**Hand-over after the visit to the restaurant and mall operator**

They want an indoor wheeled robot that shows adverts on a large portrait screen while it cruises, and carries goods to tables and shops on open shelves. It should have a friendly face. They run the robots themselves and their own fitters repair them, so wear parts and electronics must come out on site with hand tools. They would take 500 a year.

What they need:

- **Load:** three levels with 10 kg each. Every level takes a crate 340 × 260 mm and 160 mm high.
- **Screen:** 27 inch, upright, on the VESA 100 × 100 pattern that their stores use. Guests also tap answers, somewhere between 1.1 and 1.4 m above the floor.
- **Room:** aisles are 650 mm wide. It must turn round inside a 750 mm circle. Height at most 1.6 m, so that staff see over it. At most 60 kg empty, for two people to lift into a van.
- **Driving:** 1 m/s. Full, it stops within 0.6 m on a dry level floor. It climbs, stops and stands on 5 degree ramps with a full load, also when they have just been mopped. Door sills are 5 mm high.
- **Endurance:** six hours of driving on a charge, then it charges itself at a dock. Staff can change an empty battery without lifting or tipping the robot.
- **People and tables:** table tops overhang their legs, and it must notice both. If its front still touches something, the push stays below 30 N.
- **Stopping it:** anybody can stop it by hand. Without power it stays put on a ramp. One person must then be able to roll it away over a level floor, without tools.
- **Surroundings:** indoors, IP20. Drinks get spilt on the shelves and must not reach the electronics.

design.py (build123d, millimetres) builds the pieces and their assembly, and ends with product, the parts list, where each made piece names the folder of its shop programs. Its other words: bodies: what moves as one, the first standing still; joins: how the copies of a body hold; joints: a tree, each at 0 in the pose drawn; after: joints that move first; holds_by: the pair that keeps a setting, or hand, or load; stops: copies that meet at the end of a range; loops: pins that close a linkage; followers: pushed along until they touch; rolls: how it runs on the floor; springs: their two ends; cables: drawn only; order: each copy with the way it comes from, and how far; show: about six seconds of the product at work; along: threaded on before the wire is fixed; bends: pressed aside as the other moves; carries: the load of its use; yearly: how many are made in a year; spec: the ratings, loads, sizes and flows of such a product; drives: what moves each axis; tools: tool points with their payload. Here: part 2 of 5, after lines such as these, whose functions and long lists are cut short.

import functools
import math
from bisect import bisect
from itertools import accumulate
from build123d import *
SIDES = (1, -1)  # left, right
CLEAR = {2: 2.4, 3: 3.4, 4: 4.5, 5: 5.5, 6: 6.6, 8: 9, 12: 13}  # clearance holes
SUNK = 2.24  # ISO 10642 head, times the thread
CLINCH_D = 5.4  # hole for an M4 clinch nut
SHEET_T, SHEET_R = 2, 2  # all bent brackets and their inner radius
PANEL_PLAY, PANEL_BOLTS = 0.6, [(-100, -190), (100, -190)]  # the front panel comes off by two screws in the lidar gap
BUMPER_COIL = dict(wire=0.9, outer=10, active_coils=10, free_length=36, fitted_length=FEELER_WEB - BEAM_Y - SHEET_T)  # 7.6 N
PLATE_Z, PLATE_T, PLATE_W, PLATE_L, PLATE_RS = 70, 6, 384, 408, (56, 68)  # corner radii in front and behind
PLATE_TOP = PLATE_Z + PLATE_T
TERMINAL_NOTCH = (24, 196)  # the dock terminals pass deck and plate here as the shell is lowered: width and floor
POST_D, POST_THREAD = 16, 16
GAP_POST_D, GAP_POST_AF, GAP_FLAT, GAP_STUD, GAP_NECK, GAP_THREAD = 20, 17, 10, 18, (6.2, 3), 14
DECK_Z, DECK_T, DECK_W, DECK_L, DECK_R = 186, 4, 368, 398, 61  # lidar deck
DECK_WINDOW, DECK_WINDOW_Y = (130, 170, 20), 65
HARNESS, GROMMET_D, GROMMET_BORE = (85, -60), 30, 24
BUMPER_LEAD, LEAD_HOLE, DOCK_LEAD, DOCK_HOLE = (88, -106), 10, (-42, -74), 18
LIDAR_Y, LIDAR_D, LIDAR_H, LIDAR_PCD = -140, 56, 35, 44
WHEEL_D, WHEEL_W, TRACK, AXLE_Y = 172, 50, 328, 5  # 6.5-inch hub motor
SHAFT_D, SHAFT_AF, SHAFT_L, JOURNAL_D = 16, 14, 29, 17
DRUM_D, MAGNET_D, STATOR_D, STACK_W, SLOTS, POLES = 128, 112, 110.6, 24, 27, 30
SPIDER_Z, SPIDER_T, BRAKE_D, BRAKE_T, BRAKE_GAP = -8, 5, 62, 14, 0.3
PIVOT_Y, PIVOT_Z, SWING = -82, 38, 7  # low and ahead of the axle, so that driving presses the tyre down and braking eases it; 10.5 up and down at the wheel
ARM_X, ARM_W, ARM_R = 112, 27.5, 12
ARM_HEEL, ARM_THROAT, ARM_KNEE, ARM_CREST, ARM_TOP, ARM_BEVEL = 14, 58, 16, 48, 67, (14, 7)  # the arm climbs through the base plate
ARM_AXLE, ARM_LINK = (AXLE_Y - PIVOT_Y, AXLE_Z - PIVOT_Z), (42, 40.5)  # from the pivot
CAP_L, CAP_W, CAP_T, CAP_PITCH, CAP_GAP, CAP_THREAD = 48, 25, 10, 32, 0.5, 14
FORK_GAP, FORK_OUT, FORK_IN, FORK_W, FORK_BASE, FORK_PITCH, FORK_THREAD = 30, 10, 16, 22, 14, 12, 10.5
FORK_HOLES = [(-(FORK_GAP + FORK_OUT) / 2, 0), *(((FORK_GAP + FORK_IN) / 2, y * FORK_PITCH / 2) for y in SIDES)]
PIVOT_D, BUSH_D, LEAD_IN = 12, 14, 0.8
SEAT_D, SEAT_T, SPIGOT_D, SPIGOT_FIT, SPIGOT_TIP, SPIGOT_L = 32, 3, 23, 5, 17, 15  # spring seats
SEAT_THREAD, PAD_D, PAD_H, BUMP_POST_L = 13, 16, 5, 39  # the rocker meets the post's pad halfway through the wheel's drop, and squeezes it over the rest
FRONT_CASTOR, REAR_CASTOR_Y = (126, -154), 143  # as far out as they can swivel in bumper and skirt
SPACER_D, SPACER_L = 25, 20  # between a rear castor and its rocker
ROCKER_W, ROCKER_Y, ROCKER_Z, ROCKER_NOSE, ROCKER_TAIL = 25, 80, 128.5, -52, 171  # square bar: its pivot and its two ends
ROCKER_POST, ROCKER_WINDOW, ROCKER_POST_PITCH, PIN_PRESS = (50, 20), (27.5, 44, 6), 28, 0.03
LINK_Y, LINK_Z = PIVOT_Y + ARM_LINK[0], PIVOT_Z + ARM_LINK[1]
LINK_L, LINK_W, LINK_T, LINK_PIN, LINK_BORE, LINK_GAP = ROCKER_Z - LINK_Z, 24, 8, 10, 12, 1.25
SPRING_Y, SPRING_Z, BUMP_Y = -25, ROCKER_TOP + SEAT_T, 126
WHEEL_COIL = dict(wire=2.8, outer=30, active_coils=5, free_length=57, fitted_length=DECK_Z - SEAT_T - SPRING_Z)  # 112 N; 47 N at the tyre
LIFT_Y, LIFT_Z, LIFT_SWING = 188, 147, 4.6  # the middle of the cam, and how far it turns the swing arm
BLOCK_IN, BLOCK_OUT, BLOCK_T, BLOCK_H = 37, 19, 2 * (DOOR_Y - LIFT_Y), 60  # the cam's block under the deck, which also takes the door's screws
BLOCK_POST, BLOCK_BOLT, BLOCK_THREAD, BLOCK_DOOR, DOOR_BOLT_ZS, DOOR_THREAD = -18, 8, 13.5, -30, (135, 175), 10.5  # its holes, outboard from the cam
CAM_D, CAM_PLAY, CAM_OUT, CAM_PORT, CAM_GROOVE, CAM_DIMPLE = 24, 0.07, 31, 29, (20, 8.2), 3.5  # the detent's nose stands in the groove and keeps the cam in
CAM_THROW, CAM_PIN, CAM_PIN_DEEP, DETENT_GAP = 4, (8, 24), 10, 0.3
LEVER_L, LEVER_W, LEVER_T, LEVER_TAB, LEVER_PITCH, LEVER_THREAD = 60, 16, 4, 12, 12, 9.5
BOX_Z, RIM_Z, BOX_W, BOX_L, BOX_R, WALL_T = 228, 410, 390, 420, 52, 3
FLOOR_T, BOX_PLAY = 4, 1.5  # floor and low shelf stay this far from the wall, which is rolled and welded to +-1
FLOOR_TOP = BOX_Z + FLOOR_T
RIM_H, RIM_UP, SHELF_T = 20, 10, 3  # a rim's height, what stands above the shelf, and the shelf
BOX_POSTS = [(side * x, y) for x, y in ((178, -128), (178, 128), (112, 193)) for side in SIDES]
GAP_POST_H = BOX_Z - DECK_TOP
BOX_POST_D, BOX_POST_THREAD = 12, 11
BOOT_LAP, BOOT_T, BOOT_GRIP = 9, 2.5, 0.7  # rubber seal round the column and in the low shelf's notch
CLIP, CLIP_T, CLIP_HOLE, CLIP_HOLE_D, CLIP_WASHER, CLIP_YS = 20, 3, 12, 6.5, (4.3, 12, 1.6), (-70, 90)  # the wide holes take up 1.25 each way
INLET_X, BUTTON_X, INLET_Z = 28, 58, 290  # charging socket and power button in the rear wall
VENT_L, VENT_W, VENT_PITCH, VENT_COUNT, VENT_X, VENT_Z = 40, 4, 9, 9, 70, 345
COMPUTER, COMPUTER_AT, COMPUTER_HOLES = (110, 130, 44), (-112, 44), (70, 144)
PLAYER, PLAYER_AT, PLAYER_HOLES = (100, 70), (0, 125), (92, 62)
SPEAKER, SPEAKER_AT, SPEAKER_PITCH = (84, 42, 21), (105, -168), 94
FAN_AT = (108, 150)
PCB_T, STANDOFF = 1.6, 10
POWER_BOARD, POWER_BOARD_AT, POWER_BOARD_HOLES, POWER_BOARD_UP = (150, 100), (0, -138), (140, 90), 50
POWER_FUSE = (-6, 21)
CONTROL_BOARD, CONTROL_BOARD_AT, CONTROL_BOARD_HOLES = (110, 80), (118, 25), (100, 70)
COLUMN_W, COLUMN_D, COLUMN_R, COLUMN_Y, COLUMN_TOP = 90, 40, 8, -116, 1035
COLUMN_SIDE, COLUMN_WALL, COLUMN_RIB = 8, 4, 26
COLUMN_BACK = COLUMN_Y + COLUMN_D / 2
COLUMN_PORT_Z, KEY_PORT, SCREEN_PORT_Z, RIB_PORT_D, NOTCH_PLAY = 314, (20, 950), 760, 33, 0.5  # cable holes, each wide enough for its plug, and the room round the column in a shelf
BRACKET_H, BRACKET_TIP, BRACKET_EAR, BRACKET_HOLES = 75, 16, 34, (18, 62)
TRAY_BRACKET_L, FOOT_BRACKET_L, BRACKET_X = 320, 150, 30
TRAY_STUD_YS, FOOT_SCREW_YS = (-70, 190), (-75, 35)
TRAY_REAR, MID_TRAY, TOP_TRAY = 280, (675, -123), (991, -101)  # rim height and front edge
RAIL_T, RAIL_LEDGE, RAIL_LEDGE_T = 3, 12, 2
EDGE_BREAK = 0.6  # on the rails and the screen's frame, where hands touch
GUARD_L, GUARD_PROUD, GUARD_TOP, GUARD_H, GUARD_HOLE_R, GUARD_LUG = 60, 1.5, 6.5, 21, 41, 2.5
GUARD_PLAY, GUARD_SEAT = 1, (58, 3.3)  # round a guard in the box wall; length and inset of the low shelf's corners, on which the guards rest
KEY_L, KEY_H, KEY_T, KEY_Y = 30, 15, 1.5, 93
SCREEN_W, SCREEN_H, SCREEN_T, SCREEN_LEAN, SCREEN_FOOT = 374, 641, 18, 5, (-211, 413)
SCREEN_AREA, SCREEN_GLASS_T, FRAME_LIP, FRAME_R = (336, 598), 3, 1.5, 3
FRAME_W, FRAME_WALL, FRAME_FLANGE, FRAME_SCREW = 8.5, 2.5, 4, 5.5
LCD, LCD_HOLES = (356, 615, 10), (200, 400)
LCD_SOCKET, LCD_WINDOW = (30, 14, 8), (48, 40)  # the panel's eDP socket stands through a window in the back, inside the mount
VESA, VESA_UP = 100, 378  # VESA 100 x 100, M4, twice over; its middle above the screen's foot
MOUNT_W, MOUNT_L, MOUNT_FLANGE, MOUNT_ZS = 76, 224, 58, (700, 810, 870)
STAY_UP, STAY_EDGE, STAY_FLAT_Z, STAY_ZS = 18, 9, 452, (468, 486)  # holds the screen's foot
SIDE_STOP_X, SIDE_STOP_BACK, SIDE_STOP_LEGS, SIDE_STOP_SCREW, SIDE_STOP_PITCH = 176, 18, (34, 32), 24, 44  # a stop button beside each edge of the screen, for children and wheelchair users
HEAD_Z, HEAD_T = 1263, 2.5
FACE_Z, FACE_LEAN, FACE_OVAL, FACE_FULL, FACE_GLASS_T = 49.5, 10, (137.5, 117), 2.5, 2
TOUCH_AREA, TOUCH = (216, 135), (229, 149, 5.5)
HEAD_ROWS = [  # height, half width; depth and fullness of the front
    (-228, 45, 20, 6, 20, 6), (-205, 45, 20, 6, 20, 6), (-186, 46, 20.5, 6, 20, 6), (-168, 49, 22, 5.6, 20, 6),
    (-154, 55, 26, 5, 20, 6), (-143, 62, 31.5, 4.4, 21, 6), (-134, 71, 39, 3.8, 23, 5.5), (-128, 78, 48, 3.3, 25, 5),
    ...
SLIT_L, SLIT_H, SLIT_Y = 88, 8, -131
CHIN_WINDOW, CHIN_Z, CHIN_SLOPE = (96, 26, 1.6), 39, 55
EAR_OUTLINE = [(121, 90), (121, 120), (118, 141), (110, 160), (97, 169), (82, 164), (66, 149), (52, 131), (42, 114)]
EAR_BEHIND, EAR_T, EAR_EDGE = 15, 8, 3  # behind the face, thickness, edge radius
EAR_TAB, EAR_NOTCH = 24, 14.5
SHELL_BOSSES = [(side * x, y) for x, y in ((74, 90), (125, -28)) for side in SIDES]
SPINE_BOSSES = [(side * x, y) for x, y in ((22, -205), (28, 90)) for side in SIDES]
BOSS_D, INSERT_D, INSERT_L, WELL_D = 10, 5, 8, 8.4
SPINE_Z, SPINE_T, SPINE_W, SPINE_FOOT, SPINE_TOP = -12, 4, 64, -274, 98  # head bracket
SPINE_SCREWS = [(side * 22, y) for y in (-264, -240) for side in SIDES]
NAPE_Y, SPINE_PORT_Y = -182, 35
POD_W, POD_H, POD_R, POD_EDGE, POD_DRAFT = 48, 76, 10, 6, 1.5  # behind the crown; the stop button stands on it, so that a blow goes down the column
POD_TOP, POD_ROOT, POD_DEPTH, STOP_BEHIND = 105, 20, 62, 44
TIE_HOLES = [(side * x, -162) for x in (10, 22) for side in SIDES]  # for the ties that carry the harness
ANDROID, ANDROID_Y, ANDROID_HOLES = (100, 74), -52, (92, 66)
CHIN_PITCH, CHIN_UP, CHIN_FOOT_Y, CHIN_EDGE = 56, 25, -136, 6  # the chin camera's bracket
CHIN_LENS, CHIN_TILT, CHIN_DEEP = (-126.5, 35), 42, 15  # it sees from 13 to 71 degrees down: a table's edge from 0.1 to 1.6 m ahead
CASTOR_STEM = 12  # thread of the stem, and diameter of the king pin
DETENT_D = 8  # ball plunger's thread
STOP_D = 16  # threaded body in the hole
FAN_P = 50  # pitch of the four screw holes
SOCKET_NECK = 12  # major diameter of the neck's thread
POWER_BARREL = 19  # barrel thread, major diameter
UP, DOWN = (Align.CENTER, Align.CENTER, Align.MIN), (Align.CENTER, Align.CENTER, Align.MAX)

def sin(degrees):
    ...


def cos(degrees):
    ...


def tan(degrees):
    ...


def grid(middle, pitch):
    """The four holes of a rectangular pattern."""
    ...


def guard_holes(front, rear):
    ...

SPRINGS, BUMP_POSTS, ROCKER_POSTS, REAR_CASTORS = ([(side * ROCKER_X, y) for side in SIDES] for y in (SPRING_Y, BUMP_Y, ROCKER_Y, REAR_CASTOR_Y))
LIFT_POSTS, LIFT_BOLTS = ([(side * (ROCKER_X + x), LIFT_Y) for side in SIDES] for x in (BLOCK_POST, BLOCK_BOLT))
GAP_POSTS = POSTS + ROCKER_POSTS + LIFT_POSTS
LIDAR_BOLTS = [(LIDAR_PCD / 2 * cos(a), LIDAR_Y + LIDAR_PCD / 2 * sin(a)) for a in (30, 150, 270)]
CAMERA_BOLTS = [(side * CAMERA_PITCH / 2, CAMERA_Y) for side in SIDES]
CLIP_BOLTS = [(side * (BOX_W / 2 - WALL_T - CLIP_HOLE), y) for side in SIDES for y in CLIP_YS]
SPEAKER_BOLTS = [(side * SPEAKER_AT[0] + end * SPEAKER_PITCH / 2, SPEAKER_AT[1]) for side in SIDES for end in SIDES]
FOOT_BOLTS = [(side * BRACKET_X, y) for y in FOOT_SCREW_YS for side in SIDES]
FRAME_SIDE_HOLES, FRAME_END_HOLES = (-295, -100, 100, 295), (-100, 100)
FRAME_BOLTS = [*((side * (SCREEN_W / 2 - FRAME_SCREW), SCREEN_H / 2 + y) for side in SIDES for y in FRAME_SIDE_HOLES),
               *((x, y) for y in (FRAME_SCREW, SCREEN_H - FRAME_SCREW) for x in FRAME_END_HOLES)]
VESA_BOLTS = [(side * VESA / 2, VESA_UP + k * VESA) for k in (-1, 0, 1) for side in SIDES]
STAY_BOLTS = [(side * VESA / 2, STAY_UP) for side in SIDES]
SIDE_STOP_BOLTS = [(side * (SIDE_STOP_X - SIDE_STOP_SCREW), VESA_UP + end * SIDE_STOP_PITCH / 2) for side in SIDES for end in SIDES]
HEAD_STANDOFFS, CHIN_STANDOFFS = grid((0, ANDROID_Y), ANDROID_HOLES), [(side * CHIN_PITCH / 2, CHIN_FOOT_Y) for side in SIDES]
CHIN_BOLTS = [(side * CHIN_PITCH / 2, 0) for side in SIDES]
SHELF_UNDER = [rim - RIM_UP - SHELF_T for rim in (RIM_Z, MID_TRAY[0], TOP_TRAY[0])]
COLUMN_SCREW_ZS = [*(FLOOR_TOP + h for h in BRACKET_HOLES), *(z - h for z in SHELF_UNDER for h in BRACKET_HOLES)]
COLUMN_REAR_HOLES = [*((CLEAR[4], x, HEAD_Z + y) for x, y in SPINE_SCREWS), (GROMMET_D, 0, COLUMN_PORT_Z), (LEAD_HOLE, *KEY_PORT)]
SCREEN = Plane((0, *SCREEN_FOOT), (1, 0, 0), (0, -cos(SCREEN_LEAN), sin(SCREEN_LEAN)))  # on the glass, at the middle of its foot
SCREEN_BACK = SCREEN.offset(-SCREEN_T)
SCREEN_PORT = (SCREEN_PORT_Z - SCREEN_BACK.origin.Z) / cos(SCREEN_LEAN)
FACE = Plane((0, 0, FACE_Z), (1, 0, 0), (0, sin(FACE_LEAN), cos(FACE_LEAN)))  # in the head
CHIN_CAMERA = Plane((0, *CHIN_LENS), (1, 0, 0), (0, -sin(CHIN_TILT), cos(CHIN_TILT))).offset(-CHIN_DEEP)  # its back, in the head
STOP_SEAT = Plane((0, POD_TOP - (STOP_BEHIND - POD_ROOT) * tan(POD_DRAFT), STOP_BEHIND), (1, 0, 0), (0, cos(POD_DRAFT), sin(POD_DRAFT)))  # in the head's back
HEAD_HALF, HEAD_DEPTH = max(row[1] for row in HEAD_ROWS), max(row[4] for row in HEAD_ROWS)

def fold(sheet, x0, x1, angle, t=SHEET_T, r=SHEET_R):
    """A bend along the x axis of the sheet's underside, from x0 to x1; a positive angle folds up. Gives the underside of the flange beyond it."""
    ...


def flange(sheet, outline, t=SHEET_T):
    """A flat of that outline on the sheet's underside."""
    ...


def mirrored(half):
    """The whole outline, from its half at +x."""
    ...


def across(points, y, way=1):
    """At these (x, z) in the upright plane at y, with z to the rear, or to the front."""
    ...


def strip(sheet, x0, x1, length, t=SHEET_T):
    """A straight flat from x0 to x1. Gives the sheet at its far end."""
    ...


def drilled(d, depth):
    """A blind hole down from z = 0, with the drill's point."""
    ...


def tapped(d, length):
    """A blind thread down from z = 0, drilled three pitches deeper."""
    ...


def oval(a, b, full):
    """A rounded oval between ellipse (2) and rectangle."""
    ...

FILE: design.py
def make_castor_spacer():
    with BuildPart() as spacer:
        Cylinder(SPACER_D / 2, SPACER_L, align=UP)
        chamfer(spacer.edges().sort_by(Axis.Z)[-1], 0.5)
        Hole(CLEAR[CASTOR_STEM] / 2)
    return spacer.part


def make_pivot_fork():
    """Hangs under the base plate; x points inboard, z down. Origin: the middle of the gap, on the plate."""
    high = PLATE_Z - PIVOT_Z
    with BuildPart() as fork:
        with BuildSketch(Plane.YZ.offset(-FORK_GAP / 2 - FORK_OUT)):
            Rectangle(FORK_W, high + ARM_R, align=(Align.CENTER, Align.MIN))
        extrude(amount=FORK_OUT + FORK_GAP + FORK_IN)
        with Locations((0, 0, FORK_BASE)):
            Box(FORK_GAP, FORK_W, 2 * high, align=UP, mode=Mode.SUBTRACT)
        chamfer(fork.edges().group_by(Axis.Z)[-1].filter_by(Axis.Y).filter_by_position(Axis.X, -FORK_GAP / 2, FORK_GAP / 2), LEAD_IN)
        with Locations(Plane((-FORK_GAP / 2 - FORK_OUT, 0, high), z_dir=(-1, 0, 0))):
            CounterSinkHole(PIVOT_D / 2 + 0.01, PIVOT_D / 2 + 0.5, FORK_OUT + 1, 90)  # H7 guide for the shoulder
        with Locations(Plane((FORK_GAP / 2 + FORK_IN, 0, high), z_dir=(1, 0, 0))):
            Hole(5, FORK_IN + 1)
        with Locations(*[Plane((x, y, 0), z_dir=(0, 0, -1)) for x, y in FORK_HOLES]):
            add(tapped(5, FORK_THREAD), mode=Mode.SUBTRACT)
    return fork.part


ARM_SEAT = ARM_AXLE[1] + SHAFT_AF / 2  # the axle's upper flat bears here
ARM_FOOT = ARM_SEAT - SHAFT_AF + CAP_GAP
ARM_L = ARM_AXLE[0] + CAP_L / 2
ARM_OUTLINE = [(0, ARM_R), (0, -ARM_R), (ARM_HEEL, -ARM_R), (ARM_THROAT, ARM_FOOT), (ARM_L, ARM_FOOT), (ARM_L, ARM_TOP - ARM_BEVEL[1]), (ARM_L - ARM_BEVEL[0], ARM_TOP),
               (ARM_CREST, ARM_TOP), (ARM_KNEE, ARM_R)]


def arm_side():
    with BuildSketch() as side:
        Polygon(*ARM_OUTLINE, align=None)
        fillet([side.vertices().sort_by_distance(ARM_OUTLINE[k])[0] for k in (2, 3, 7, 8)], 10)
        Circle(ARM_R)
    return side.face()


def make_swing_arm():
    """x points to the rear, y up. Origin: the pivot, in the arm's middle plane. Left and right are the same piece."""
    with BuildPart() as arm:
        extrude(arm_side(), ARM_W / 2, both=True)
        with BuildSketch():  # the axle's slot
            with Locations((ARM_AXLE[0], ARM_SEAT)):
                RectangleRounded(SHAFT_D + 0.1, 2 * SHAFT_AF, 1, align=(Align.CENTER, Align.MAX))
        extrude(amount=ARM_W, both=True, mode=Mode.SUBTRACT)
        chamfer([edge for edge in arm.edges().filter_by(Axis.Z) if (edge.center() - Vector(ARM_AXLE[0], ARM_FOOT)).length < SHAFT_D / 2 + 1], LEAD_IN)
        with Locations(*[Plane((0, 0, end * ARM_W / 2), z_dir=(0, 0, end)) for end in SIDES]):
            CounterSinkHole(BUSH_D / 2, BUSH_D / 2 + 0.4, ARM_W, 90)  # H7, for the bushes
        with Locations(*[Plane((ARM_AXLE[0] + end * CAP_PITCH / 2, ARM_FOOT, 0), z_dir=(0, -1, 0)) for end in SIDES]):
            add(tapped(6, CAP_THREAD), mode=Mode.SUBTRACT)
        with Locations(ARM_LINK):  # M8, for the link's screw
            Hole(4)
    return arm.part


def make_link():
    with BuildPart() as link:
        with BuildSketch():
            SlotCenterToCenter(LINK_L, LINK_W)
            with GridLocations(LINK_L, 0, 2, 1):  # H7, for the bushes
                Circle(LINK_BORE / 2, mode=Mode.SUBTRACT)
        extrude(amount=LINK_T)
    return link.part


def make_rocker():
    """Origin: the middle of its pivot. Left and right are the same piece."""
    with BuildPart() as rocker:
        with Locations((0, ROCKER_NOSE - ROCKER_Y)):
            Box(ROCKER_W, ROCKER_TAIL - ROCKER_NOSE, ROCKER_W, align=(Align.CENTER, Align.MIN, Align.CENTER))
        with Locations(*[Plane((end * ROCKER_W / 2, 0, 0), z_dir=(end, 0, 0)) for end in SIDES]):
            CounterSinkHole(BUSH_D / 2, BUSH_D / 2 + 0.4, ROCKER_W, 90)  # H7, for the bushes
        with Locations(Plane((0, LINK_Y - ROCKER_Y, 0), z_dir=(1, 0, 0))):  # M8, for the link's screw
            Hole(4)
        for d, y in ((CLEAR[5], SPRING_Y), (CASTOR_STEM, REAR_CASTOR_Y)):
            with Locations((0, y - ROCKER_Y)):
                Hole(d / 2)
    return rocker.part


ROCKER_POST_H, WINDOW_Z = DECK_Z - PLATE_TOP, ROCKER_Z - PLATE_TOP


def make_rocker_post():
    """Stands between base plate and deck; the rocker passes through its window. Origin: the middle of its foot."""
    with BuildPart() as pillar:
        Box(*ROCKER_POST, ROCKER_POST_H, align=UP)
        with BuildSketch(Plane.XZ):
            with Locations((0, WINDOW_Z)):
                RectangleRounded(*ROCKER_WINDOW)
        extrude(amount=ROCKER_POST[1], both=True, mode=Mode.SUBTRACT)
        chamfer(pillar.faces().sort_by(Axis.Y)[0].inner_wires()[0].edges(), LEAD_IN)
        with Locations(Plane((ROCKER_POST[0] / 2, 0, WINDOW_Z), z_dir=(1, 0, 0))):
            CounterSinkHole((PIVOT_D - PIN_PRESS) / 2, PIVOT_D / 2 + 0.5, ROCKER_POST[0], 90)
        with Locations(Plane.XY.offset(ROCKER_POST_H), *[Plane((end * ROCKER_POST_PITCH / 2, 0, 0), z_dir=(0, 0, -1)) for end in SIDES]):
            add(tapped(8, POST_THREAD), mode=Mode.SUBTRACT)
    return pillar.part


BLOCK_TOP = DECK_Z - LIFT_Z


def make_lift_block():
    """x points outboard. Origin: the middle of the cam's bore. Both faces are tapped for the door, so that it serves either side."""
    with BuildPart() as block:
        with Locations((-BLOCK_IN, 0, BLOCK_TOP)):
            Box(BLOCK_IN + BLOCK_OUT, BLOCK_T, BLOCK_H, align=(Align.MIN, Align.CENTER, Align.MAX))
        for end in SIDES:
            with Locations(*across([(0, 0)], end * BLOCK_T / 2, end)):
                CounterSinkHole(CAM_D / 2, CAM_D / 2 + 0.5, BLOCK_T, 90)  # H7
            with Locations(*across([(BLOCK_DOOR, z - LIFT_Z) for z in DOOR_BOLT_ZS], end * BLOCK_T / 2, end)):
                add(tapped(5, DOOR_THREAD), mode=Mode.SUBTRACT)
        with Locations(Plane((-BLOCK_IN, 0, 0), z_dir=(-1, 0, 0))):
            Hole(DETENT_D / 2, BLOCK_IN)
        for d, x, depth in ((8, BLOCK_POST, POST_THREAD), (5, BLOCK_BOLT, BLOCK_THREAD)):
            with Locations((x, 0, BLOCK_TOP)):
                add(tapped(d, depth), mode=Mode.SUBTRACT)
    return block.part


def make_lift_cam():
    """z points to the rear, and y up to its pin. Origin: the middle of its groove. It runs in grease."""
    r, core, half = (CAM_D - CAM_PLAY) / 2, CAM_GROOVE[0] / 2, CAM_GROOVE[1] / 2
    with BuildPart() as cam:
        with BuildSketch(Plane.XZ):
            Polygon((0, -BLOCK_T / 2), (r - LEAD_IN, -BLOCK_T / 2), (r, LEAD_IN - BLOCK_T / 2), (r, -half), (core, -half), (core, half), (r, half), (r, CAM_OUT), (0, CAM_OUT), align=None)
        revolve(axis=Axis.Z)
        with Locations(Plane.YZ):  # the detent's ball drops into either end
            Hole(CAM_DIMPLE / 2)
        with Locations(Plane((0, CAM_THROW, -BLOCK_T / 2), z_dir=(0, 0, -1))):
            add(drilled(CAM_PIN[0] - PIN_PRESS, CAM_PIN_DEEP + 1), mode=Mode.SUBTRACT)
        with Locations(*[(0, end * LEVER_PITCH / 2, CAM_OUT) for end in SIDES]):
            add(tapped(5, LEVER_THREAD), mode=Mode.SUBTRACT)
    return cam.part


def make_lift_lever():
    """It hangs down while the robot drives, and points up while the wheel is lifted. Origin: the cam's end."""
    with BuildPart() as lever:
        with BuildSketch():
            Polygon(*mirrored([(CAM_D / 2, 0), (LEVER_W / 2, 2 * LEVER_T - LEVER_L), (LEVER_W / 2, -LEVER_L)])[::-1], align=None)
            Circle(CAM_D / 2)
            with GridLocations(0, LEVER_PITCH, 1, 2):
                Circle(CLEAR[5] / 2, mode=Mode.SUBTRACT)
        extrude(amount=LEVER_T)
        tab = fold(Plane((0, -LEVER_L, 0), (-1, 0, 0), (0, 0, 1)), -LEVER_W / 2, LEVER_W / 2, 90, LEVER_T, LEVER_T)
        flange(tab, mirrored([(LEVER_W / 2, 0), (LEVER_W / 2, LEVER_TAB - 3), (LEVER_W / 2 - 3, LEVER_TAB)]), LEVER_T)
    return lever.part


def make_axle_cap():
    with BuildPart() as cap:
        Box(CAP_W, CAP_L, CAP_T, align=DOWN)
        with GridLocations(0, CAP_PITCH, 1, 2):
            Hole(CLEAR[6] / 2)
    return cap.part


def make_spring_seat():
    with BuildPart() as seat:
        with BuildSketch(Plane.XZ):
            Polygon((0, 0), (SEAT_D / 2, 0), (SEAT_D / 2, SEAT_T), (SPIGOT_D / 2, SEAT_T), (SPIGOT_D / 2, SEAT_T + SPIGOT_FIT),
                    (SPIGOT_TIP / 2, SEAT_T + SPIGOT_L), (0, SEAT_T + SPIGOT_L), align=None)
        revolve(axis=Axis.Z)
        with Locations(Plane((0, 0, 0), z_dir=(0, 0, -1))):
            add(tapped(5, SEAT_THREAD), mode=Mode.SUBTRACT)
    return seat.part


def coil(sizes):
    with BuildPart() as spring:
        Cylinder(sizes["outer"] / 2, sizes["fitted_length"], align=UP)
        Hole(sizes["outer"] / 2 - sizes["wire"])
    return spring.part


def make_wheel_spring():
    return coil(WHEEL_COIL)


def make_bumper_spring():
    return coil(BUMPER_COIL)


def post(d, length, thread, depth):
    with BuildPart() as bar:
        Cylinder(d / 2, length, align=UP)
        chamfer(bar.edges().filter_by(GeomType.CIRCLE), 0.5)
        with Locations(Plane((0, 0, 0), z_dir=(0, 0, -1)), Plane.XY.offset(length)):
            add(tapped(thread, depth), mode=Mode.SUBTRACT)
    return bar.part


def make_base_post():
    return post(POST_D, DECK_Z - PLATE_TOP, 8, POST_THREAD)


def make_box_post():
    return post(BOX_POST_D, SHELF_UNDER[0] - FLOOR_TOP, 4, BOX_POST_THREAD)


def make_bump_post():
    """Hangs under the lidar deck; its pad stops the rocker's tail, and with it the wheel's drop."""
    with BuildPart() as bar:
        Cylinder(POST_D / 2, BUMP_POST_L, align=UP)
        chamfer(bar.edges().sort_by(Axis.Z)[-1], 0.5)
        with Locations(Plane.XY.offset(BUMP_POST_L)):
            add(tapped(5, SEAT_THREAD), mode=Mode.SUBTRACT)
    return bar.part


def make_gap_post():
    """Its stud goes through the lidar deck into a base post, a rocker post or a lift block."""
    high, neck, relief = GAP_POST_H, GAP_NECK[0] / 2, GAP_NECK[1]
    with BuildPart() as bar:
        with BuildSketch(Plane.XZ):
            Polygon((0, -GAP_STUD), (3.2, -GAP_STUD), (4, 0.8 - GAP_STUD), (4, -relief), (neck, -relief), (neck, 0), (GAP_POST_D / 2, 0),
                    (GAP_POST_D / 2, high - 0.5), (GAP_POST_D / 2 - 0.5, high), (0, high), align=None)
        revolve(axis=Axis.Z)
        with Locations((0, 0, high)):
            add(tapped(8, GAP_THREAD), mode=Mode.SUBTRACT)
            with GridLocations(GAP_POST_AF + 4, 0, 2, 1):  # spanner flats
                Box(4, GAP_POST_D, GAP_FLAT, align=DOWN, mode=Mode.SUBTRACT)
    return bar.part


def make_lidar_deck():
    with BuildPart() as deck:
        with BuildSketch():
            RectangleRounded(DECK_W, DECK_L, DECK_R)
            with Locations((0, DECK_WINDOW_Y)):  # lightening window
                RectangleRounded(*DECK_WINDOW, mode=Mode.SUBTRACT)
            with Locations((0, TERMINAL_NOTCH[1])):
                RectangleRounded(TERMINAL_NOTCH[0], 20, 2, align=(Align.CENTER, Align.MIN), mode=Mode.SUBTRACT)
            for d, holes in ((CLEAR[8], GAP_POSTS), (CLEAR[5], SPRINGS + BUMP_POSTS + LIFT_BOLTS), (CLEAR[3], LIDAR_BOLTS + CAMERA_BOLTS),
                             (3, PANEL_BOLTS), (GROMMET_D, [HARNESS]), (16, [(0, LIDAR_Y)])):
                with Locations(*holes):
                    Circle(d / 2, mode=Mode.SUBTRACT)
        extrude(amount=DECK_T)
    return deck.part


# Body box

def make_box_floor():
    inset = WALL_T + BOX_PLAY
    with BuildPart() as floor:
        with BuildSketch():
            RectangleRounded(BOX_W - 2 * inset, BOX_L - 2 * inset, BOX_R - inset)
            with Locations(FAN_AT):  # the fan's intake
                with GridLocations(9, 0, 5, 1):
                    SlotOverall(40, 5, rotation=90, mode=Mode.SUBTRACT)
            with Locations(*[(side * SPEAKER_AT[0], SPEAKER_AT[1]) for side in SIDES]):  # the sound leaves by the lidar gap
                with GridLocations(10, 0, 7, 1):
                    SlotOverall(28, 5, rotation=90, mode=Mode.SUBTRACT)
            for d, holes in ((CLEAR[8], GAP_POSTS), (CLEAR[4], BOX_POSTS + FOOT_BOLTS), (GROMMET_D, [HARNESS]), (4, CLIP_BOLTS + grid(FAN_AT, (FAN_P, FAN_P))),
                             (3, SPEAKER_BOLTS + grid(COMPUTER_AT, COMPUTER_HOLES) + grid(PLAYER_AT, PLAYER_HOLES) + grid(CONTROL_BOARD_AT, CONTROL_BOARD_HOLES))):
                with Locations(*holes):
                    Circle(d / 2, mode=Mode.SUBTRACT)
        extrude(amount=FLOOR_T)
    return floor.part


def make_box_wall():
    """One strip, rolled round four corners; the seam at the back is welded on a sizing frame and dressed."""
    high, notch = RIM_Z - BOX_Z, GUARD_L + GUARD_PLAY
    with BuildPart() as wall:
        with BuildSketch():
            RectangleRounded(BOX_W, BOX_L, BOX_R)
            RectangleRounded(BOX_W - 2 * WALL_T, BOX_L - 2 * WALL_T, BOX_R - WALL_T, mode=Mode.SUBTRACT)
            with Locations((0, BOX_L / 2)):  # the seam stands open as before welding
                Rectangle(0.4, 4 * WALL_T, mode=Mode.SUBTRACT)
        extrude(amount=high)
        with Locations(*[(x, y, high) for x, y in grid((0, 0), (BOX_W, BOX_L))]):  # seats of the corner guards
            Box(2 * notch, 2 * notch, 2 * RIM_H, mode=Mode.SUBTRACT)
        with BuildSketch(Plane.XZ.offset(-BOX_L / 2)):
            with Locations(*[(side * VENT_X, VENT_Z - BOX_Z) for side in SIDES]):
                with GridLocations(VENT_PITCH, 0, VENT_COUNT, 1):
                    SlotOverall(VENT_L, VENT_W, rotation=90)
            for x, d in ((INLET_X, SOCKET_NECK), (BUTTON_X, POWER_BARREL)):
                with Locations((x, INLET_Z - BOX_Z)):
                    Circle(d / 2 + 0.2)
        extrude(amount=2 * WALL_T, mode=Mode.SUBTRACT)
    return wall.part


def make_wall_clip():
    with BuildPart() as clip:
        with BuildSketch(Plane.XZ):
            Rectangle(CLIP, CLIP_T, align=Align.MIN)
            Rectangle(CLIP_T, CLIP, align=Align.MIN)
        extrude(amount=CLIP / 2, both=True)
        with Locations((CLIP_HOLE, 0)):
            Hole(CLIP_HOLE_D / 2)
    return clip.part


def shelf(front, rear, inset, sunk=()):
    """A load plate, notched from the front for the column and tapped for its guards."""
    with BuildPart() as plate:
        with BuildSketch():
            with Locations((0, (front + rear) / 2)):
                RectangleRounded(BOX_W - 2 * inset, rear - front - 2 * inset, BOX_R - inset)
            with Locations((0, COLUMN_BACK + NOTCH_PLAY)):
                RectangleRounded(COLUMN_W + 2 * NOTCH_PLAY, BOX_L / 2, 2, align=(Align.CENTER, Align.MAX), mode=Mode.SUBTRACT)
            with Locations(*guard_holes(front, rear)):
                Circle(1.5, mode=Mode.SUBTRACT)
        extrude(amount=SHELF_T)
        for x, y in sunk:
            with Locations((x, y, SHELF_T)):
                CounterSinkHole(CLEAR[4] / 2, SUNK * 2, None, 90)
    return plate.part


def make_low_shelf():
    """The lid of the electronics bay: unscrewed, it tilts up and draws out to the rear."""
    with BuildPart() as lid:
        add(shelf(-BOX_L / 2, BOX_L / 2, GUARD_SEAT[1], BOX_POSTS + FOOT_BOLTS))
        with BuildSketch():  # between the corner guards it stands back from the wall
            with GridLocations(0, BOX_L, 1, 2):
                Rectangle(BOX_W - 2 * GUARD_SEAT[0], 2 * (WALL_T + BOX_PLAY))
            with GridLocations(BOX_W, 0, 2, 1):
                Rectangle(2 * (WALL_T + BOX_PLAY), BOX_L - 2 * GUARD_SEAT[0])
        extrude(amount=SHELF_T, mode=Mode.SUBTRACT)
    return lid.part


def make_column_seal():
    """Grips the column, plugs the low shelf's notch and laps over its edges. Origin: the column's middle, on the shelf."""
    front = WALL_T - BOX_L / 2 - BOOT_GRIP - COLUMN_Y
    with BuildPart() as seal:
        with BuildSketch() as lap:
            with Locations((0, front)):
                Rectangle(COLUMN_W + 2 * BOOT_LAP, COLUMN_D / 2 + BOOT_LAP - front, align=(Align.CENTER, Align.MIN))
            fillet(lap.vertices().group_by(Axis.Y)[-1], COLUMN_R + BOOT_LAP)
            RectangleRounded(COLUMN_W - 2 * BOOT_GRIP, COLUMN_D - 2 * BOOT_GRIP, COLUMN_R - BOOT_GRIP, mode=Mode.SUBTRACT)
        extrude(amount=BOOT_T)
        with Locations((0, front)):
            Box(COLUMN_W + 2 * (NOTCH_PLAY + BOOT_GRIP), -COLUMN_D / 2 - 1 - front, SHELF_T, align=(Align.CENTER, Align.MIN, Align.MAX))
    return seal.part


def make_middle_tray():
    return shelf(MID_TRAY[1], TRAY_REAR, RAIL_T)


def make_top_tray():
    return shelf(TOP_TRAY[1], TRAY_REAR, RAIL_T)


RAIL_SECTION = [(0, EDGE_BREAK), (EDGE_BREAK, 0), (RAIL_T, 0), (RAIL_T, RIM_H - RIM_UP - SHELF_T - RAIL_LEDGE_T), (RAIL_T + RAIL_LEDGE, RIM_H - RIM_UP - SHELF_T - RAIL_LEDGE_T),
                (RAIL_T + RAIL_LEDGE, RIM_H - RIM_UP - SHELF_T), (RAIL_T, RIM_H - RIM_UP - SHELF_T),
                (RAIL_T, RIM_H - EDGE_BREAK), (RAIL_T - EDGE_BREAK, RIM_H), (EDGE_BREAK, RIM_H), (0, RIM_H - EDGE_BREAK)]
RAIL_END = GUARD_L + 0.2  # from a tray's edge
FRONT_RAIL_X = COLUMN_W / 2 + 3
KEY_NOTCH = (8, 4)  # open to the rail's foot, so that the key's lead is laid in with its plug on

def rail(length, key_lead=None):
    """A tray's edge, along x; the plate lies on its ledge, at +y."""
    with BuildPart() as bar:
        with BuildSketch(Plane.YZ):
            Polygon(*RAIL_SECTION, align=None)
        extrude(amount=length / 2, both=True)
        if key_lead is not None:
            with Locations((key_lead, 0)):
                Box(KEY_NOTCH[0], 4 * RAIL_T, KEY_NOTCH[1], align=UP, mode=Mode.SUBTRACT)
    return bar.part


def side_rail_length(tray):
    return TRAY_REAR - tray[1] - 2 * RAIL_END


KEY_ON_RAIL = (TRAY_REAR + TOP_TRAY[1]) / 2 - KEY_Y


def make_rear_rail():
    return rail(BOX_W - 2 * RAIL_END)


def make_front_rail():
    return rail(BOX_W / 2 - RAIL_END - FRONT_RAIL_X)


def make_middle_rail():
    return rail(side_rail_length(MID_TRAY))


def make_top_rail():
    return rail(side_rail_length(TOP_TRAY))


def make_key_rail():
    return rail(side_rail_length(TOP_TRAY), KEY_ON_RAIL)


def guard_band(section, straight):
    """That section, given as (radius, height), round a quarter turn and straight on at both ends."""
    with BuildPart() as band:
        start = Plane.XZ * section
        revolve(start, Axis.Z, 90)
        extrude(start, straight, dir=(0, -1, 0))
        extrude(start.rotate(Axis.Z, 90), straight, dir=(-1, 0, 0))
    return band.part


def make_corner_guard():
    """Wraps a shelf's corner and rests on it. Origin: the corner's middle, level with the rim's foot."""
    out, step, straight = BOX_R + GUARD_PROUD, RIM_H - RIM_UP, GUARD_L - BOX_R
    with BuildSketch() as section:
        Polygon((BOX_R - RAIL_T + 0.3, 0), (out, 0), (out - 0.3, GUARD_H), (out - GUARD_TOP + 0.2, GUARD_H), (out - GUARD_TOP, step), (BOX_R - RAIL_T + 0.1, step), align=None)
        fillet(section.vertices().group_by(Axis.Y)[-1], 1.5)
    with BuildPart() as guard:
        add(guard_band(section.face(), straight))
        split(bisect_by=Plane((-straight, 0, 0), z_dir=(1, 0, -tan(1))))
        split(bisect_by=Plane((0, -straight, 0), z_dir=(0, 1, -tan(1))))
        with BuildSketch(Plane.XY.offset(step).rotated((0, 0, 45))):  # the lug for its screw
            with Locations((GUARD_HOLE_R, 0)):
                Circle(5)
                Rectangle(BOX_R - RAIL_T - GUARD_HOLE_R, 10, align=(Align.MIN, Align.CENTER))
                Circle(CLEAR[3] / 2, mode=Mode.SUBTRACT)
        extrude(amount=GUARD_LUG)
    return guard.part


# Column and its brackets

def make_column():
    """Extruded; the harness climbs inside. Origin: the middle of its foot."""
    with BuildPart() as column:
        with BuildSketch():
            RectangleRounded(COLUMN_W, COLUMN_D, COLUMN_R)
            RectangleRounded(COLUMN_W - 2 * COLUMN_SIDE, COLUMN_D - 2 * COLUMN_WALL, 3, mode=Mode.SUBTRACT)
            with Locations((0, -COLUMN_D / 2)):  # takes the screen mount's screws
                Rectangle(COLUMN_RIB, COLUMN_SIDE, align=(Align.CENTER, Align.MIN))
        extrude(amount=COLUMN_TOP - FLOOR_TOP)
        with Locations(*[Plane((side * COLUMN_W / 2, 0, z - FLOOR_TOP), z_dir=(side, 0, 0)) for side in SIDES for z in COLUMN_SCREW_ZS]):
            Hole(2.5, COLUMN_SIDE + 1)
        for d, x, z in [(5, 0, z) for z in MOUNT_ZS + STAY_ZS] + [(RIB_PORT_D, 0, SCREEN_PORT_Z)]:
            with Locations(Plane((x, -COLUMN_D / 2, z - FLOOR_TOP), z_dir=(0, -1, 0))):
                Hole(d / 2, COLUMN_SIDE + 1)
        for d, x, z in COLUMN_REAR_HOLES:
            with Locations(Plane((x, COLUMN_D / 2, z - FLOOR_TOP), z_dir=(0, 1, 0))):
                Hole(d / 2, COLUMN_WALL + 1)
    return column.part


BRACKET_START = COLUMN_D / 2 + 1  # where the web begins, behind the column's middle
KEY_LEAD_DROP = 13  # where the key's lead leaves a tray bracket, under the plate


def bracket(length, holes, d, lead=None):
    """A tapered channel under a plate; its ears embrace the column. Origin: the column's middle, on the plate."""
    flat, bend = COLUMN_W / 2 + 0.05 - SHEET_R, SHEET_T + SHEET_R
    end, ear = BRACKET_START + length, BRACKET_START - BRACKET_EAR
    with BuildPart() as channel:
        web = strip(Plane((0, 0, -SHEET_T), (0, -1, 0), (0, 0, 1)), -end, -BRACKET_START, flat)
        flange(fold(web, -end, -BRACKET_START, -90), [(-BRACKET_START, 0), (-BRACKET_START, 3), (-ear, 3), (-ear, BRACKET_H - bend), (-BRACKET_START, BRACKET_H - bend),
                                                       (-BRACKET_START - length / 4, BRACKET_H / 2 - bend), (-end, BRACKET_TIP - bend), (-end, 0)])
        with Locations(*[(BRACKET_X, y - COLUMN_Y) for y in holes]):
            Hole(d / 2, 2 * SHEET_T)
        with Locations(*[Plane((COLUMN_W / 2, 0, -h), z_dir=(-1, 0, 0)) for h in BRACKET_HOLES]):
            Hole(CLEAR[5] / 2, 2 * SHEET_T)
        if lead:
            with Locations(Plane((COLUMN_W / 2, lead - COLUMN_Y, -KEY_LEAD_DROP), z_dir=(-1, 0, 0))):
                Hole(LEAD_HOLE / 2, 2 * SHEET_T)
        mirror(about=Plane.YZ)
    return channel.part


def make_tray_bracket():
    return bracket(TRAY_BRACKET_L, TRAY_STUD_YS, 7, KEY_Y)


def make_column_bracket():
    """One stands upside down as the column's foot, one ties it to the low shelf."""
    return bracket(FOOT_BRACKET_L, FOOT_SCREW_YS, CLINCH_D)


# Advertising screen

FRAME_D = SCREEN_T - SHEET_T
FRAME_SECTION = [(EDGE_BREAK, 0), (0, -EDGE_BREAK), (0, -FRAME_D), (FRAME_W, -FRAME_D), (FRAME_W, FRAME_FLANGE - FRAME_D), (FRAME_WALL, FRAME_FLANGE - FRAME_D),
                 (FRAME_WALL, -SCREEN_GLASS_T - FRAME_WALL), (FRAME_W, -SCREEN_GLASS_T - FRAME_WALL), (FRAME_W, -SCREEN_GLASS_T), (FRAME_LIP, -SCREEN_GLASS_T), (FRAME_LIP, 0)]


def frame_bar(length, holes):
    """A mitred length of the screen's edge profile, along x; the screen lies at +y."""
    with BuildPart() as bar:
        with BuildSketch(Plane.YZ):
            Polygon(*FRAME_SECTION, align=None)
        extrude(amount=length / 2, both=True)
        for end in SIDES:
            split(bisect_by=Plane((end * length / 2, 0, 0), z_dir=(-end, -1, 0)))
        with BuildSketch():  # the screen's round corners
            RectangleRounded(length, 4 * FRAME_W, FRAME_R, align=(Align.CENTER, Align.MIN))
        extrude(amount=-FRAME_D, mode=Mode.INTERSECT)
        with Locations(*[Plane((x, FRAME_SCREW, -FRAME_D), z_dir=(0, 0, -1)) for x in holes]):
            Hole(1.5, FRAME_FLANGE + 0.5)
    return bar.part


def make_frame_side():
    return frame_bar(SCREEN_H, FRAME_SIDE_HOLES)


def make_frame_end():
    return frame_bar(SCREEN_W, FRAME_END_HOLES)


def make_screen_back():
    with BuildPart() as back:
        with BuildSketch():
            RectangleRounded(SCREEN_W, SCREEN_H, FRAME_R, align=(Align.CENTER, Align.MIN))
            with Locations((0, SCREEN_PORT)):
                RectangleRounded(*LCD_WINDOW, 4, mode=Mode.SUBTRACT)
            with Locations(*[(side * 125, y) for side in SIDES for y in (60, SCREEN_H - 60)]):  # vents
                with GridLocations(VENT_PITCH, 0, VENT_COUNT, 1):
                    SlotOverall(VENT_L, VENT_W, rotation=90, mode=Mode.SUBTRACT)
            for d, holes in ((CLEAR[3], FRAME_BOLTS + grid((0, SCREEN_H / 2), LCD_HOLES)), (CLINCH_D, VESA_BOLTS + STAY_BOLTS + SIDE_STOP_BOLTS)):
                with Locations(*holes):
                    Circle(d / 2, mode=Mode.SUBTRACT)
        extrude(amount=SHEET_T)
    return back.part


def make_screen_mount():
    """A hat section whose walls taper by the screen's lean; its flanges have the VESA 100 holes. Origin: the robot's."""
    bend, half = SHEET_T + SHEET_R, MOUNT_L / 2
    front = COLUMN_Y - COLUMN_D / 2
    middle = SCREEN_BACK.from_local_coords((0, VESA_UP, 0))
    with BuildPart() as mount:
        web = strip(Plane((0, front, middle.Z), (0, 0, -1), (0, -1, 0)), -half, half, MOUNT_W / 2 - bend)
        wall = fold(web, -half, half, 90)
        lean = Plane(Vector(MOUNT_W / 2, middle.Y, middle.Z) - SCREEN.z_dir * bend, -SCREEN.y_dir, wall.z_dir)
        flange(wall, [(-half, 0), (half, 0), *(wall.to_local_coords(lean.from_local_coords((x, 0, 0))) for x in (half, -half))])
        strip(fold(lean, -half, half, -90), -half, half, MOUNT_FLANGE - MOUNT_W / 2 - SHEET_R)
        mirror(about=Plane.YZ)
        with Locations(*[SCREEN_BACK.location * Pos(x, y) for x, y in VESA_BOLTS]):
            Hole(CLEAR[4] / 2, 2 * SHEET_T)
        for d, z in [(CLEAR[5], z) for z in MOUNT_ZS] + [(GROMMET_D, SCREEN_PORT_Z)]:
            with Locations(Plane((0, front, z), z_dir=(0, 1, 0))):
                Hole(d / 2, 2 * SHEET_T)
    return mount.part


def make_screen_stay():
    """Ties the screen's foot to the column, above the low shelf. Origin: the robot's."""
    bend, half, front, top = SHEET_T + SHEET_R, COLUMN_W / 2, COLUMN_Y - COLUMN_D / 2, STAY_ZS[1] + STAY_EDGE
    corner = SCREEN_BACK.origin.Y + (bend + (STAY_FLAT_Z - SHEET_R - SCREEN_BACK.origin.Z) * sin(SCREEN_LEAN)) / cos(SCREEN_LEAN)
    with BuildPart() as stay:
        leg = strip(Plane((0, front, top), (-1, 0, 0), (0, -1, 0)), -half, half, top - bend - STAY_FLAT_Z)
        flat = strip(fold(leg, -half, half, 90), -half, half, front - bend - corner)
        lug = fold(flat, -half, half, SCREEN_LEAN - 90)
        down = lug.to_local_coords(SCREEN_BACK.from_local_coords((0, STAY_UP, 0))).Y
        flange(lug, mirrored([(half, 0), (half, down - STAY_EDGE), (MOUNT_FLANGE, down - STAY_EDGE), (MOUNT_FLANGE, down + STAY_EDGE)]))
        with Locations(*[SCREEN_BACK.location * Pos(x, y) for x, y in STAY_BOLTS]):
            Hole(CLEAR[4] / 2, 2 * SHEET_T)
        with Locations(*[Plane((0, front, z), z_dir=(0, 1, 0)) for z in STAY_ZS]):
            Hole(CLEAR[5] / 2, 2 * SHEET_T)
    return stay.part


def make_stop_bracket():
    """Holds a stop button beside the screen; turned over, it serves the other side. Origin: its outer corner, on the screen's back."""
    bend, half = SHEET_T + SHEET_R, SIDE_STOP_PITCH / 2 + STAY_EDGE
    with BuildPart() as bracket:
        leg = fold(strip(Plane((0, -SIDE_STOP_LEGS[0], 0)), -half, half, SIDE_STOP_LEGS[0] - bend), -half, half, 90)
        strip(leg, -half, half, SIDE_STOP_LEGS[1] - bend)
        with Locations(*[(end * SIDE_STOP_PITCH / 2, -SIDE_STOP_SCREW, SHEET_T) for end in SIDES]):
            Hole(CLEAR[4] / 2, 2 * SHEET_T)
        with Locations(Plane((0, 0, SIDE_STOP_BACK), (1, 0, 0), (0, 1, 0))):
            Hole(STOP_D / 2 + 0.1, 2 * SHEET_T)
    return bracket.part


# Head

def even(rows, count):
    """Rows at even steps, on curves that pass through the given ones and never overshoot them."""
    steps = [math.dist(a[:3], b[:3]) for a, b in zip(rows, rows[1:])]
    rates = [[(v - u) / h for u, v in zip(a, b)] for a, b, h in zip(rows, rows[1:], steps)]
    slopes = [rates[0], *([2 * p * q / (p + q) if p * q > 0 else 0 for p, q in zip(a, b)] for a, b in zip(rates, rates[1:])), rates[-1]]
    run = [0, *accumulate(steps)]
    for i in range(count):
        s = run[-1] * i / (count - 1)
        k = min(bisect(run, s), len(steps)) - 1
        t, h = (s - run[k]) / steps[k], steps[k]
        yield [(1 + 2 * t) * (1 - t) ** 2 * a + t * (1 - t) ** 2 * h * p + t * t * (3 - 2 * t) * b + t * t * (t - 1) * h * q
               for a, b, p, q in zip(rows[k], rows[k + 1], slopes[k], slopes[k + 1])]


def arch(y, half, depth, full, count=32):
    """Half a section of the head, from 2 behind the seam; its sides lean in by 1.5 degrees, the draft."""
    for k in range(count + 1):
        c, s = cos(180 * k / count), abs(sin(180 * k / count))
        r = (abs(c) ** full + s ** full) ** (-1 / full)
        yield Vector((half - depth * r * s * tan(1.5)) * r * c, y, (depth + 2) * r * s - 2)


@functools.cache
def head_body(back, wall=0.0):
    """Half of head and neck as one solid toward +z, or the room that this wall leaves in it."""
    net = [list(arch(*row[:2], *row[4:] if back else row[2:4])) for row in even(HEAD_ROWS, 56)]
    sections = []
    for i, row in enumerate(net):
        points = []
        for j, p in enumerate(row):
            along, across = net[min(i + 1, len(net) - 1)][j] - net[max(i - 1, 0)][j], row[min(j + 1, len(row) - 1)] - row[max(j - 1, 0)]
            q = p - along.cross(across).normalized() * wall
            points.append((q.X, p.Y - wall if row in (net[0], net[-1]) else q.Y, p.Z - wall / 2 if j in (0, len(row) - 1) else q.Z))
        sections.append(Wire([Edge.make_spline(points, parameters=list(range(len(points)))), Edge.make_line(points[-1], points[0])]))
    return Solid.make_loft(sections)


def face_room(wall):
    """The room in the front shell; it ends flat behind the glass."""
    return head_body(False, wall).split(FACE.offset(-FACE_GLASS_T - wall), Keep.BOTTOM)


NECK_END = Plane((0, HEAD_ROWS[0][0] + 0.1, 0), z_dir=(0, 1, -tan(1)))  # drafted


def slit():
    with BuildPart() as opening:
        with BuildSketch(Plane((0, SLIT_Y, 10))):
            SlotOverall(SLIT_L, SLIT_H)
        extrude(amount=FACE_Z, taper=-1)
    return opening.part


def ear_notches():
    with BuildPart() as notches:
        with BuildSketch(Plane.XY.offset(-1)):
            with Locations(*[(x, y + 30) for x, y in SHELL_BOSSES[:2]]):
                Rectangle(EAR_TAB + 1.4, 36)
        extrude(amount=EAR_NOTCH + 1, taper=2)
    return notches.part


def make_head_front():
    with BuildPart() as front:
        add(head_body(False))
        split(bisect_by=Plane.XY)
        split(bisect_by=NECK_END)
        add(face_room(HEAD_T), mode=Mode.SUBTRACT)
        for bosses, end in ((SHELL_BOSSES, 0), (SPINE_BOSSES, SPINE_Z)):
            for x, y in bosses:
                root = HEAD_ROWS[0][2] - HEAD_T / 2 if y < SLIT_Y else FACE_Z - y * tan(FACE_LEAN) - FACE_GLASS_T - HEAD_T / 2
                grow = (root - end) * tan(0.6)
                with Locations((x, y, end)):
                    Cone(BOSS_D / 2 - 0.5, BOSS_D / 2 - 0.5 + grow, root - end, align=UP)
                    Cylinder(INSERT_D / 2, INSERT_L, align=UP, mode=Mode.SUBTRACT)
                    Cone(INSERT_D / 2 - 0.1, INSERT_D / 2 - 0.1 - grow, root - end - HEAD_T, align=UP, mode=Mode.SUBTRACT)
        seat = FACE.offset(-FACE_GLASS_T)
        extrude(seat * oval(FACE_OVAL[0] + 0.3, FACE_OVAL[1] + 0.5, FACE_FULL), 10, dir=(0, 0, 1), mode=Mode.SUBTRACT)  # the glass's recess
        with BuildSketch(seat.offset(1)):  # the display's window
            RectangleRounded(TOUCH[0] + 2, TOUCH[1] + 4, 2)
        extrude(amount=HEAD_T + 1.5, dir=(0, 0, -1), mode=Mode.SUBTRACT)
        add(slit(), mode=Mode.SUBTRACT)
        add(ear_notches(), mode=Mode.SUBTRACT)
    return front.part


def pod(wall=0.0):
    """The stop button's pod as a solid, or the room that this wall leaves in it."""
    with BuildPart() as body:
        with BuildSketch(Plane.XY.offset(POD_ROOT)):
            with Locations((0, POD_TOP - POD_H / 2)):
                RectangleRounded(POD_W - 2 * wall, POD_H - 2 * wall, POD_R - wall)
        extrude(amount=POD_DEPTH - POD_ROOT - wall, taper=POD_DRAFT)
        fillet(body.edges().group_by(Axis.Z)[-1], POD_EDGE - wall)
    return body.part


def head_back_moulding():
    """Built toward +z like the front, and turned round on the robot."""
    with BuildPart() as wells:  # the shell screws go down these; each ends in a socket for its boss
        with Locations(*[(x, y, -2) for x, y in SHELL_BOSSES]):
            Cone(BOSS_D / 2 + 1.5, BOSS_D / 2 + 2, HEAD_DEPTH + 2, align=UP)
        with Locations((0, NAPE_Y, SPINE_T - SPINE_Z)):
            Cone(BOSS_D / 2, BOSS_D / 2 + 0.3, 4, align=UP)
        add(head_body(True, HEAD_T / 2).fuse(Solid.make_box(400, 400, 4, Plane((-200, -200, -3)))), mode=Mode.INTERSECT)
    with BuildPart() as back:
        add(head_body(True))
        split(bisect_by=Plane.XY)
        split(bisect_by=NECK_END)
        add(pod())
        add(head_body(True, HEAD_T), mode=Mode.SUBTRACT)
        add(pod(HEAD_T), mode=Mode.SUBTRACT)
        add(wells.part)
        with Locations(*SHELL_BOSSES):
            Cylinder(BOSS_D / 2 - 0.4, 3, align=DOWN, mode=Mode.SUBTRACT)
            Cylinder(CLEAR[4] / 2, HEAD_T, align=UP, mode=Mode.SUBTRACT)
            with Locations((0, 0, HEAD_T)):
                Cone(WELL_D / 2, WELL_D / 2 + 0.5, HEAD_DEPTH, align=UP, mode=Mode.SUBTRACT)
        with Locations((0, NAPE_Y, HEAD_ROWS[0][4])):
            CounterSinkHole(CLEAR[4] / 2, SUNK * 2, 2 * HEAD_T, 90)
    return back.part


def make_head_back():
    with BuildPart() as back:
        add(head_back_moulding())
        with Locations(STOP_SEAT):
            Hole(STOP_D / 2 + 0.1, 2 * HEAD_T)
    return back.part


CHIN = Plane((0, SLIT_Y + 1, CHIN_Z), (1, 0, 0), (0, -sin(CHIN_SLOPE), cos(CHIN_SLOPE)))  # square to the chin, in the head


def make_chin_window():
    """Bonded to the inside of the chin, behind the slit. Origin: the head's."""
    with BuildPart() as window:
        with BuildSketch(CHIN):
            RectangleRounded(*CHIN_WINDOW[:2], 4)
        extrude(amount=15, both=True)
        add(head_body(False, HEAD_T), mode=Mode.INTERSECT)
        add(Pos(-CHIN.z_dir * CHIN_WINDOW[2]) * head_body(False, HEAD_T), mode=Mode.SUBTRACT)
    return window.part


EAR = FACE.offset(-EAR_BEHIND - EAR_T / 2)  # the ears' middle plane, in the head


def make_left_ear():
    """Its tab passes through the head's seam, and the eye goes over a screw boss. Origin: the head's."""
    x, y = SHELL_BOSSES[0]
    eye = EAR.to_local_coords(Vector(x, y, EAR.origin.Z - (y - EAR.origin.Y) * tan(FACE_LEAN))).Y
    with BuildPart() as blade:
        with BuildSketch(EAR):
            with BuildLine():
                Spline(*EAR_OUTLINE)
                Polyline(EAR_OUTLINE[-1], (EAR_OUTLINE[-1][0], EAR_OUTLINE[0][1]), EAR_OUTLINE[0])
            make_face()
        extrude(amount=EAR_T / 2, both=True)
        fillet(blade.edges().filter_by(GeomType.BSPLINE), EAR_EDGE)
        add(head_body(False), mode=Mode.SUBTRACT)
    with BuildPart() as ear:
        add(blade.part)
        with BuildSketch(EAR):
            with Locations((x, eye - BOSS_D)):
                RectangleRounded(EAR_TAB, 52, 4, align=(Align.CENTER, Align.MIN))
        extrude(amount=EAR_T / 2 - 0.5, both=True)
        with BuildSketch(Plane.XY.offset(0.1)):  # fills the notch behind the ear
            with Locations((x, y + 28)):
                Polygon((-EAR_TAB / 2 + 0.1, -1), (EAR_TAB / 2 - 0.1, -6), (EAR_TAB / 2 - 0.1, -1.5), (-EAR_TAB / 2 + 0.1, 4), align=None)
        extrude(amount=EAR_T)
        with Locations((x, y)):
            Hole(BOSS_D / 2 - 0.25, FACE_Z)
    return ear.part


def make_right_ear():
    with BuildPart() as ear:
        add(mirror(make_left_ear(), Plane.YZ, mode=Mode.PRIVATE))
    return ear.part


def make_head_bracket():
    """The head's spine: it stands in the column and carries shell, board and camera. Origin: the head's middle, on the bracket's back."""
    narrow, wide = SPINE_W / 2, ANDROID[0] / 2 + 4
    half = [(narrow, SPINE_FOOT), (narrow, SLIT_Y - 25), (wide, ANDROID_Y - ANDROID[1] / 2), (wide, ANDROID_Y + ANDROID[1] / 2), (narrow + 4, SPINE_PORT_Y), (narrow + 4, SPINE_TOP)]
    with BuildPart() as spine:
        with BuildSketch() as outline:
            Polygon(*mirrored(half), align=None)
            fillet(outline.vertices(), 4)
            with Locations((0, ANDROID_Y)):  # lightening window
                RectangleRounded(60, 56, 10, mode=Mode.SUBTRACT)
            for d, holes in ((4, [*SPINE_SCREWS, (0, NAPE_Y)]), (6, TIE_HOLES), (3, HEAD_STANDOFFS + CHIN_STANDOFFS), (36, [(0, SPINE_PORT_Y)])):
                with Locations(*holes):
                    Circle(d / 2, mode=Mode.SUBTRACT)
        extrude(amount=SPINE_T)
        with Locations(*[Plane((x, y, 0), z_dir=(0, 0, -1)) for x, y in SPINE_BOSSES]):
            CounterSinkHole(CLEAR[4] / 2, SUNK * 2, None, 90)
    return spine.part


def make_camera_bracket():
    """Stands on two spacers and tilts the chin camera down. Origin: the head's."""
    half, foot, back = CHIN_PITCH / 2 + CHIN_EDGE, SPINE_Z + CHIN_UP, CHIN_CAMERA.origin
    knee = back.Y + ((foot + SHEET_T + SHEET_R - back.Z) * cos(CHIN_TILT) - SHEET_R) / sin(CHIN_TILT)
    with BuildPart() as bracket:
        seat = fold(strip(Plane((0, CHIN_FOOT_Y - CHIN_EDGE, foot)), -half, half, knee - CHIN_FOOT_Y + CHIN_EDGE), -half, half, CHIN_TILT)
        strip(seat, -half, half, seat.to_local_coords(back).Y + CHIN_EDGE + 2)
        with Locations(*[(x, y, foot + SHEET_T) for x, y in CHIN_STANDOFFS]):
            Hole(CLEAR[3] / 2, SHEET_T)
        with BuildSketch(CHIN_CAMERA):
            SlotOverall(24, 8)  # the camera's plug
            with Locations(*CHIN_BOLTS):
                Circle(1.5)
        extrude(amount=-SHEET_T, mode=Mode.SUBTRACT)
    return bracket.part


# Circuit boards

def board(size, holes):
    with BuildPart() as pcb:
        with BuildSketch():
            RectangleRounded(*size, 3)
            with GridLocations(*holes, 2, 2):
                Circle(1.6, mode=Mode.SUBTRACT)
        extrude(amount=PCB_T)
    return pcb.part


def make_power_board():
    with BuildPart() as pcb:
        add(board(POWER_BOARD, POWER_BOARD_HOLES))
        with Locations(POWER_FUSE):  # the fuse holder's peg
            Hole(1.2)
    return pcb.part


def make_control_board():
    return board(CONTROL_BOARD, CONTROL_BOARD_HOLES)


# Hub motor, bought: z points outboard from the middle of the tyre

MOTOR_SHOULDER = ARM_X + ARM_W / 2 - TRACK / 2
MOTOR_BEARINGS = (-WHEEL_W / 2 + 1, WHEEL_W / 2 - 12)  # 6003 2RS, 17 x 35 x 10


def make_motor_stator():
    with BuildPart() as stator:
        with BuildSketch():  # slotted laminations
            Circle(STATOR_D / 2)
            Circle(STATOR_D / 2 - 24, mode=Mode.SUBTRACT)
            with PolarLocations(STATOR_D / 2 - 10, SLOTS):
                Rectangle(15, 5, mode=Mode.SUBTRACT)
        extrude(amount=STACK_W / 2, both=True)
        with Locations((0, 0, SPIDER_Z)):
            Cylinder(STATOR_D / 2 - 23, SPIDER_T, align=UP)
        with Locations((0, 0, MOTOR_SHOULDER)):
            Cylinder(JOURNAL_D / 2, MOTOR_BEARINGS[1] + 9.5 - MOTOR_SHOULDER, align=UP)
            Cylinder(SHAFT_D / 2, SHAFT_L, align=DOWN)
            with GridLocations(0, SHAFT_AF + 2, 1, 2):
                Box(SHAFT_D, 2, SHAFT_L, align=DOWN, mode=Mode.SUBTRACT)
        Cylinder(4, SHAFT_L - MOTOR_SHOULDER, align=DOWN, mode=Mode.SUBTRACT)  # the lead's way
    return stator.part


def make_motor_winding():
    with BuildPart() as winding:
        with BuildSketch():
            with PolarLocations(STATOR_D / 2 - 10, SLOTS):
                Rectangle(14, 4.4)
        extrude(amount=STACK_W / 2, both=True)
        with Locations((0, 0, STACK_W / 2 + 2), (0, 0, -STACK_W / 2 - 2)):  # coil heads
            Cylinder(STATOR_D / 2 - 2, 4)
        Cylinder(STATOR_D / 2 - 18, WHEEL_W, mode=Mode.SUBTRACT)
    return winding.part


def make_motor_encoder():
    with BuildPart() as encoder:
        with Locations((0, 0, SPIDER_Z)):
            Cylinder(26, 5, align=DOWN)
        Hole(JOURNAL_D / 2 + 4)
    return encoder.part


def make_motor_brake():
    with BuildPart() as brake:
        with Locations((0, 0, SPIDER_Z + SPIDER_T)):
            Cylinder(BRAKE_D / 2, BRAKE_T, align=UP)
        Hole(JOURNAL_D / 2)
    return brake.part


def make_motor_brake_disc():
    with BuildPart() as disc:
        with Locations((0, 0, MOTOR_BEARINGS[1])):
            Cylinder(BRAKE_D / 2, MOTOR_BEARINGS[1] - SPIDER_Z - SPIDER_T - BRAKE_T - BRAKE_GAP, align=DOWN)
        Hole(18)
    return disc.part


def make_motor_drum():
    edge = WHEEL_W / 2
    with BuildPart() as drum:
        with BuildSketch(Plane.XZ):
            Polygon((MAGNET_D / 2 + 3, 5 - edge), (DRUM_D / 2, 5 - edge), (DRUM_D / 2, edge - 2), (DRUM_D / 2 - 8, edge - 2), (DRUM_D / 2 - 12, edge - 4), (26, edge - 4), (22, edge),
                    (0, edge), (0, edge - 2), (17.5, edge - 2), (17.5, MOTOR_BEARINGS[1]), (22, MOTOR_BEARINGS[1]), (22, edge - 7), (MAGNET_D / 2 + 3, edge - 7), align=None)
        revolve(axis=Axis.Z)
        with Locations((0, 0, edge - 4)):
            with PolarLocations(38, 6):  # spokes
                Box(30, 6, 2, align=UP)
    return drum.part


def make_motor_magnets():
    with BuildPart() as magnets:
        with BuildSketch():
            Circle(MAGNET_D / 2 + 3)
            Circle(MAGNET_D / 2, mode=Mode.SUBTRACT)
            with PolarLocations(MAGNET_D / 2, POLES):
                Rectangle(4, 1, mode=Mode.SUBTRACT)
        extrude(amount=STACK_W / 2, both=True)
    return magnets.part
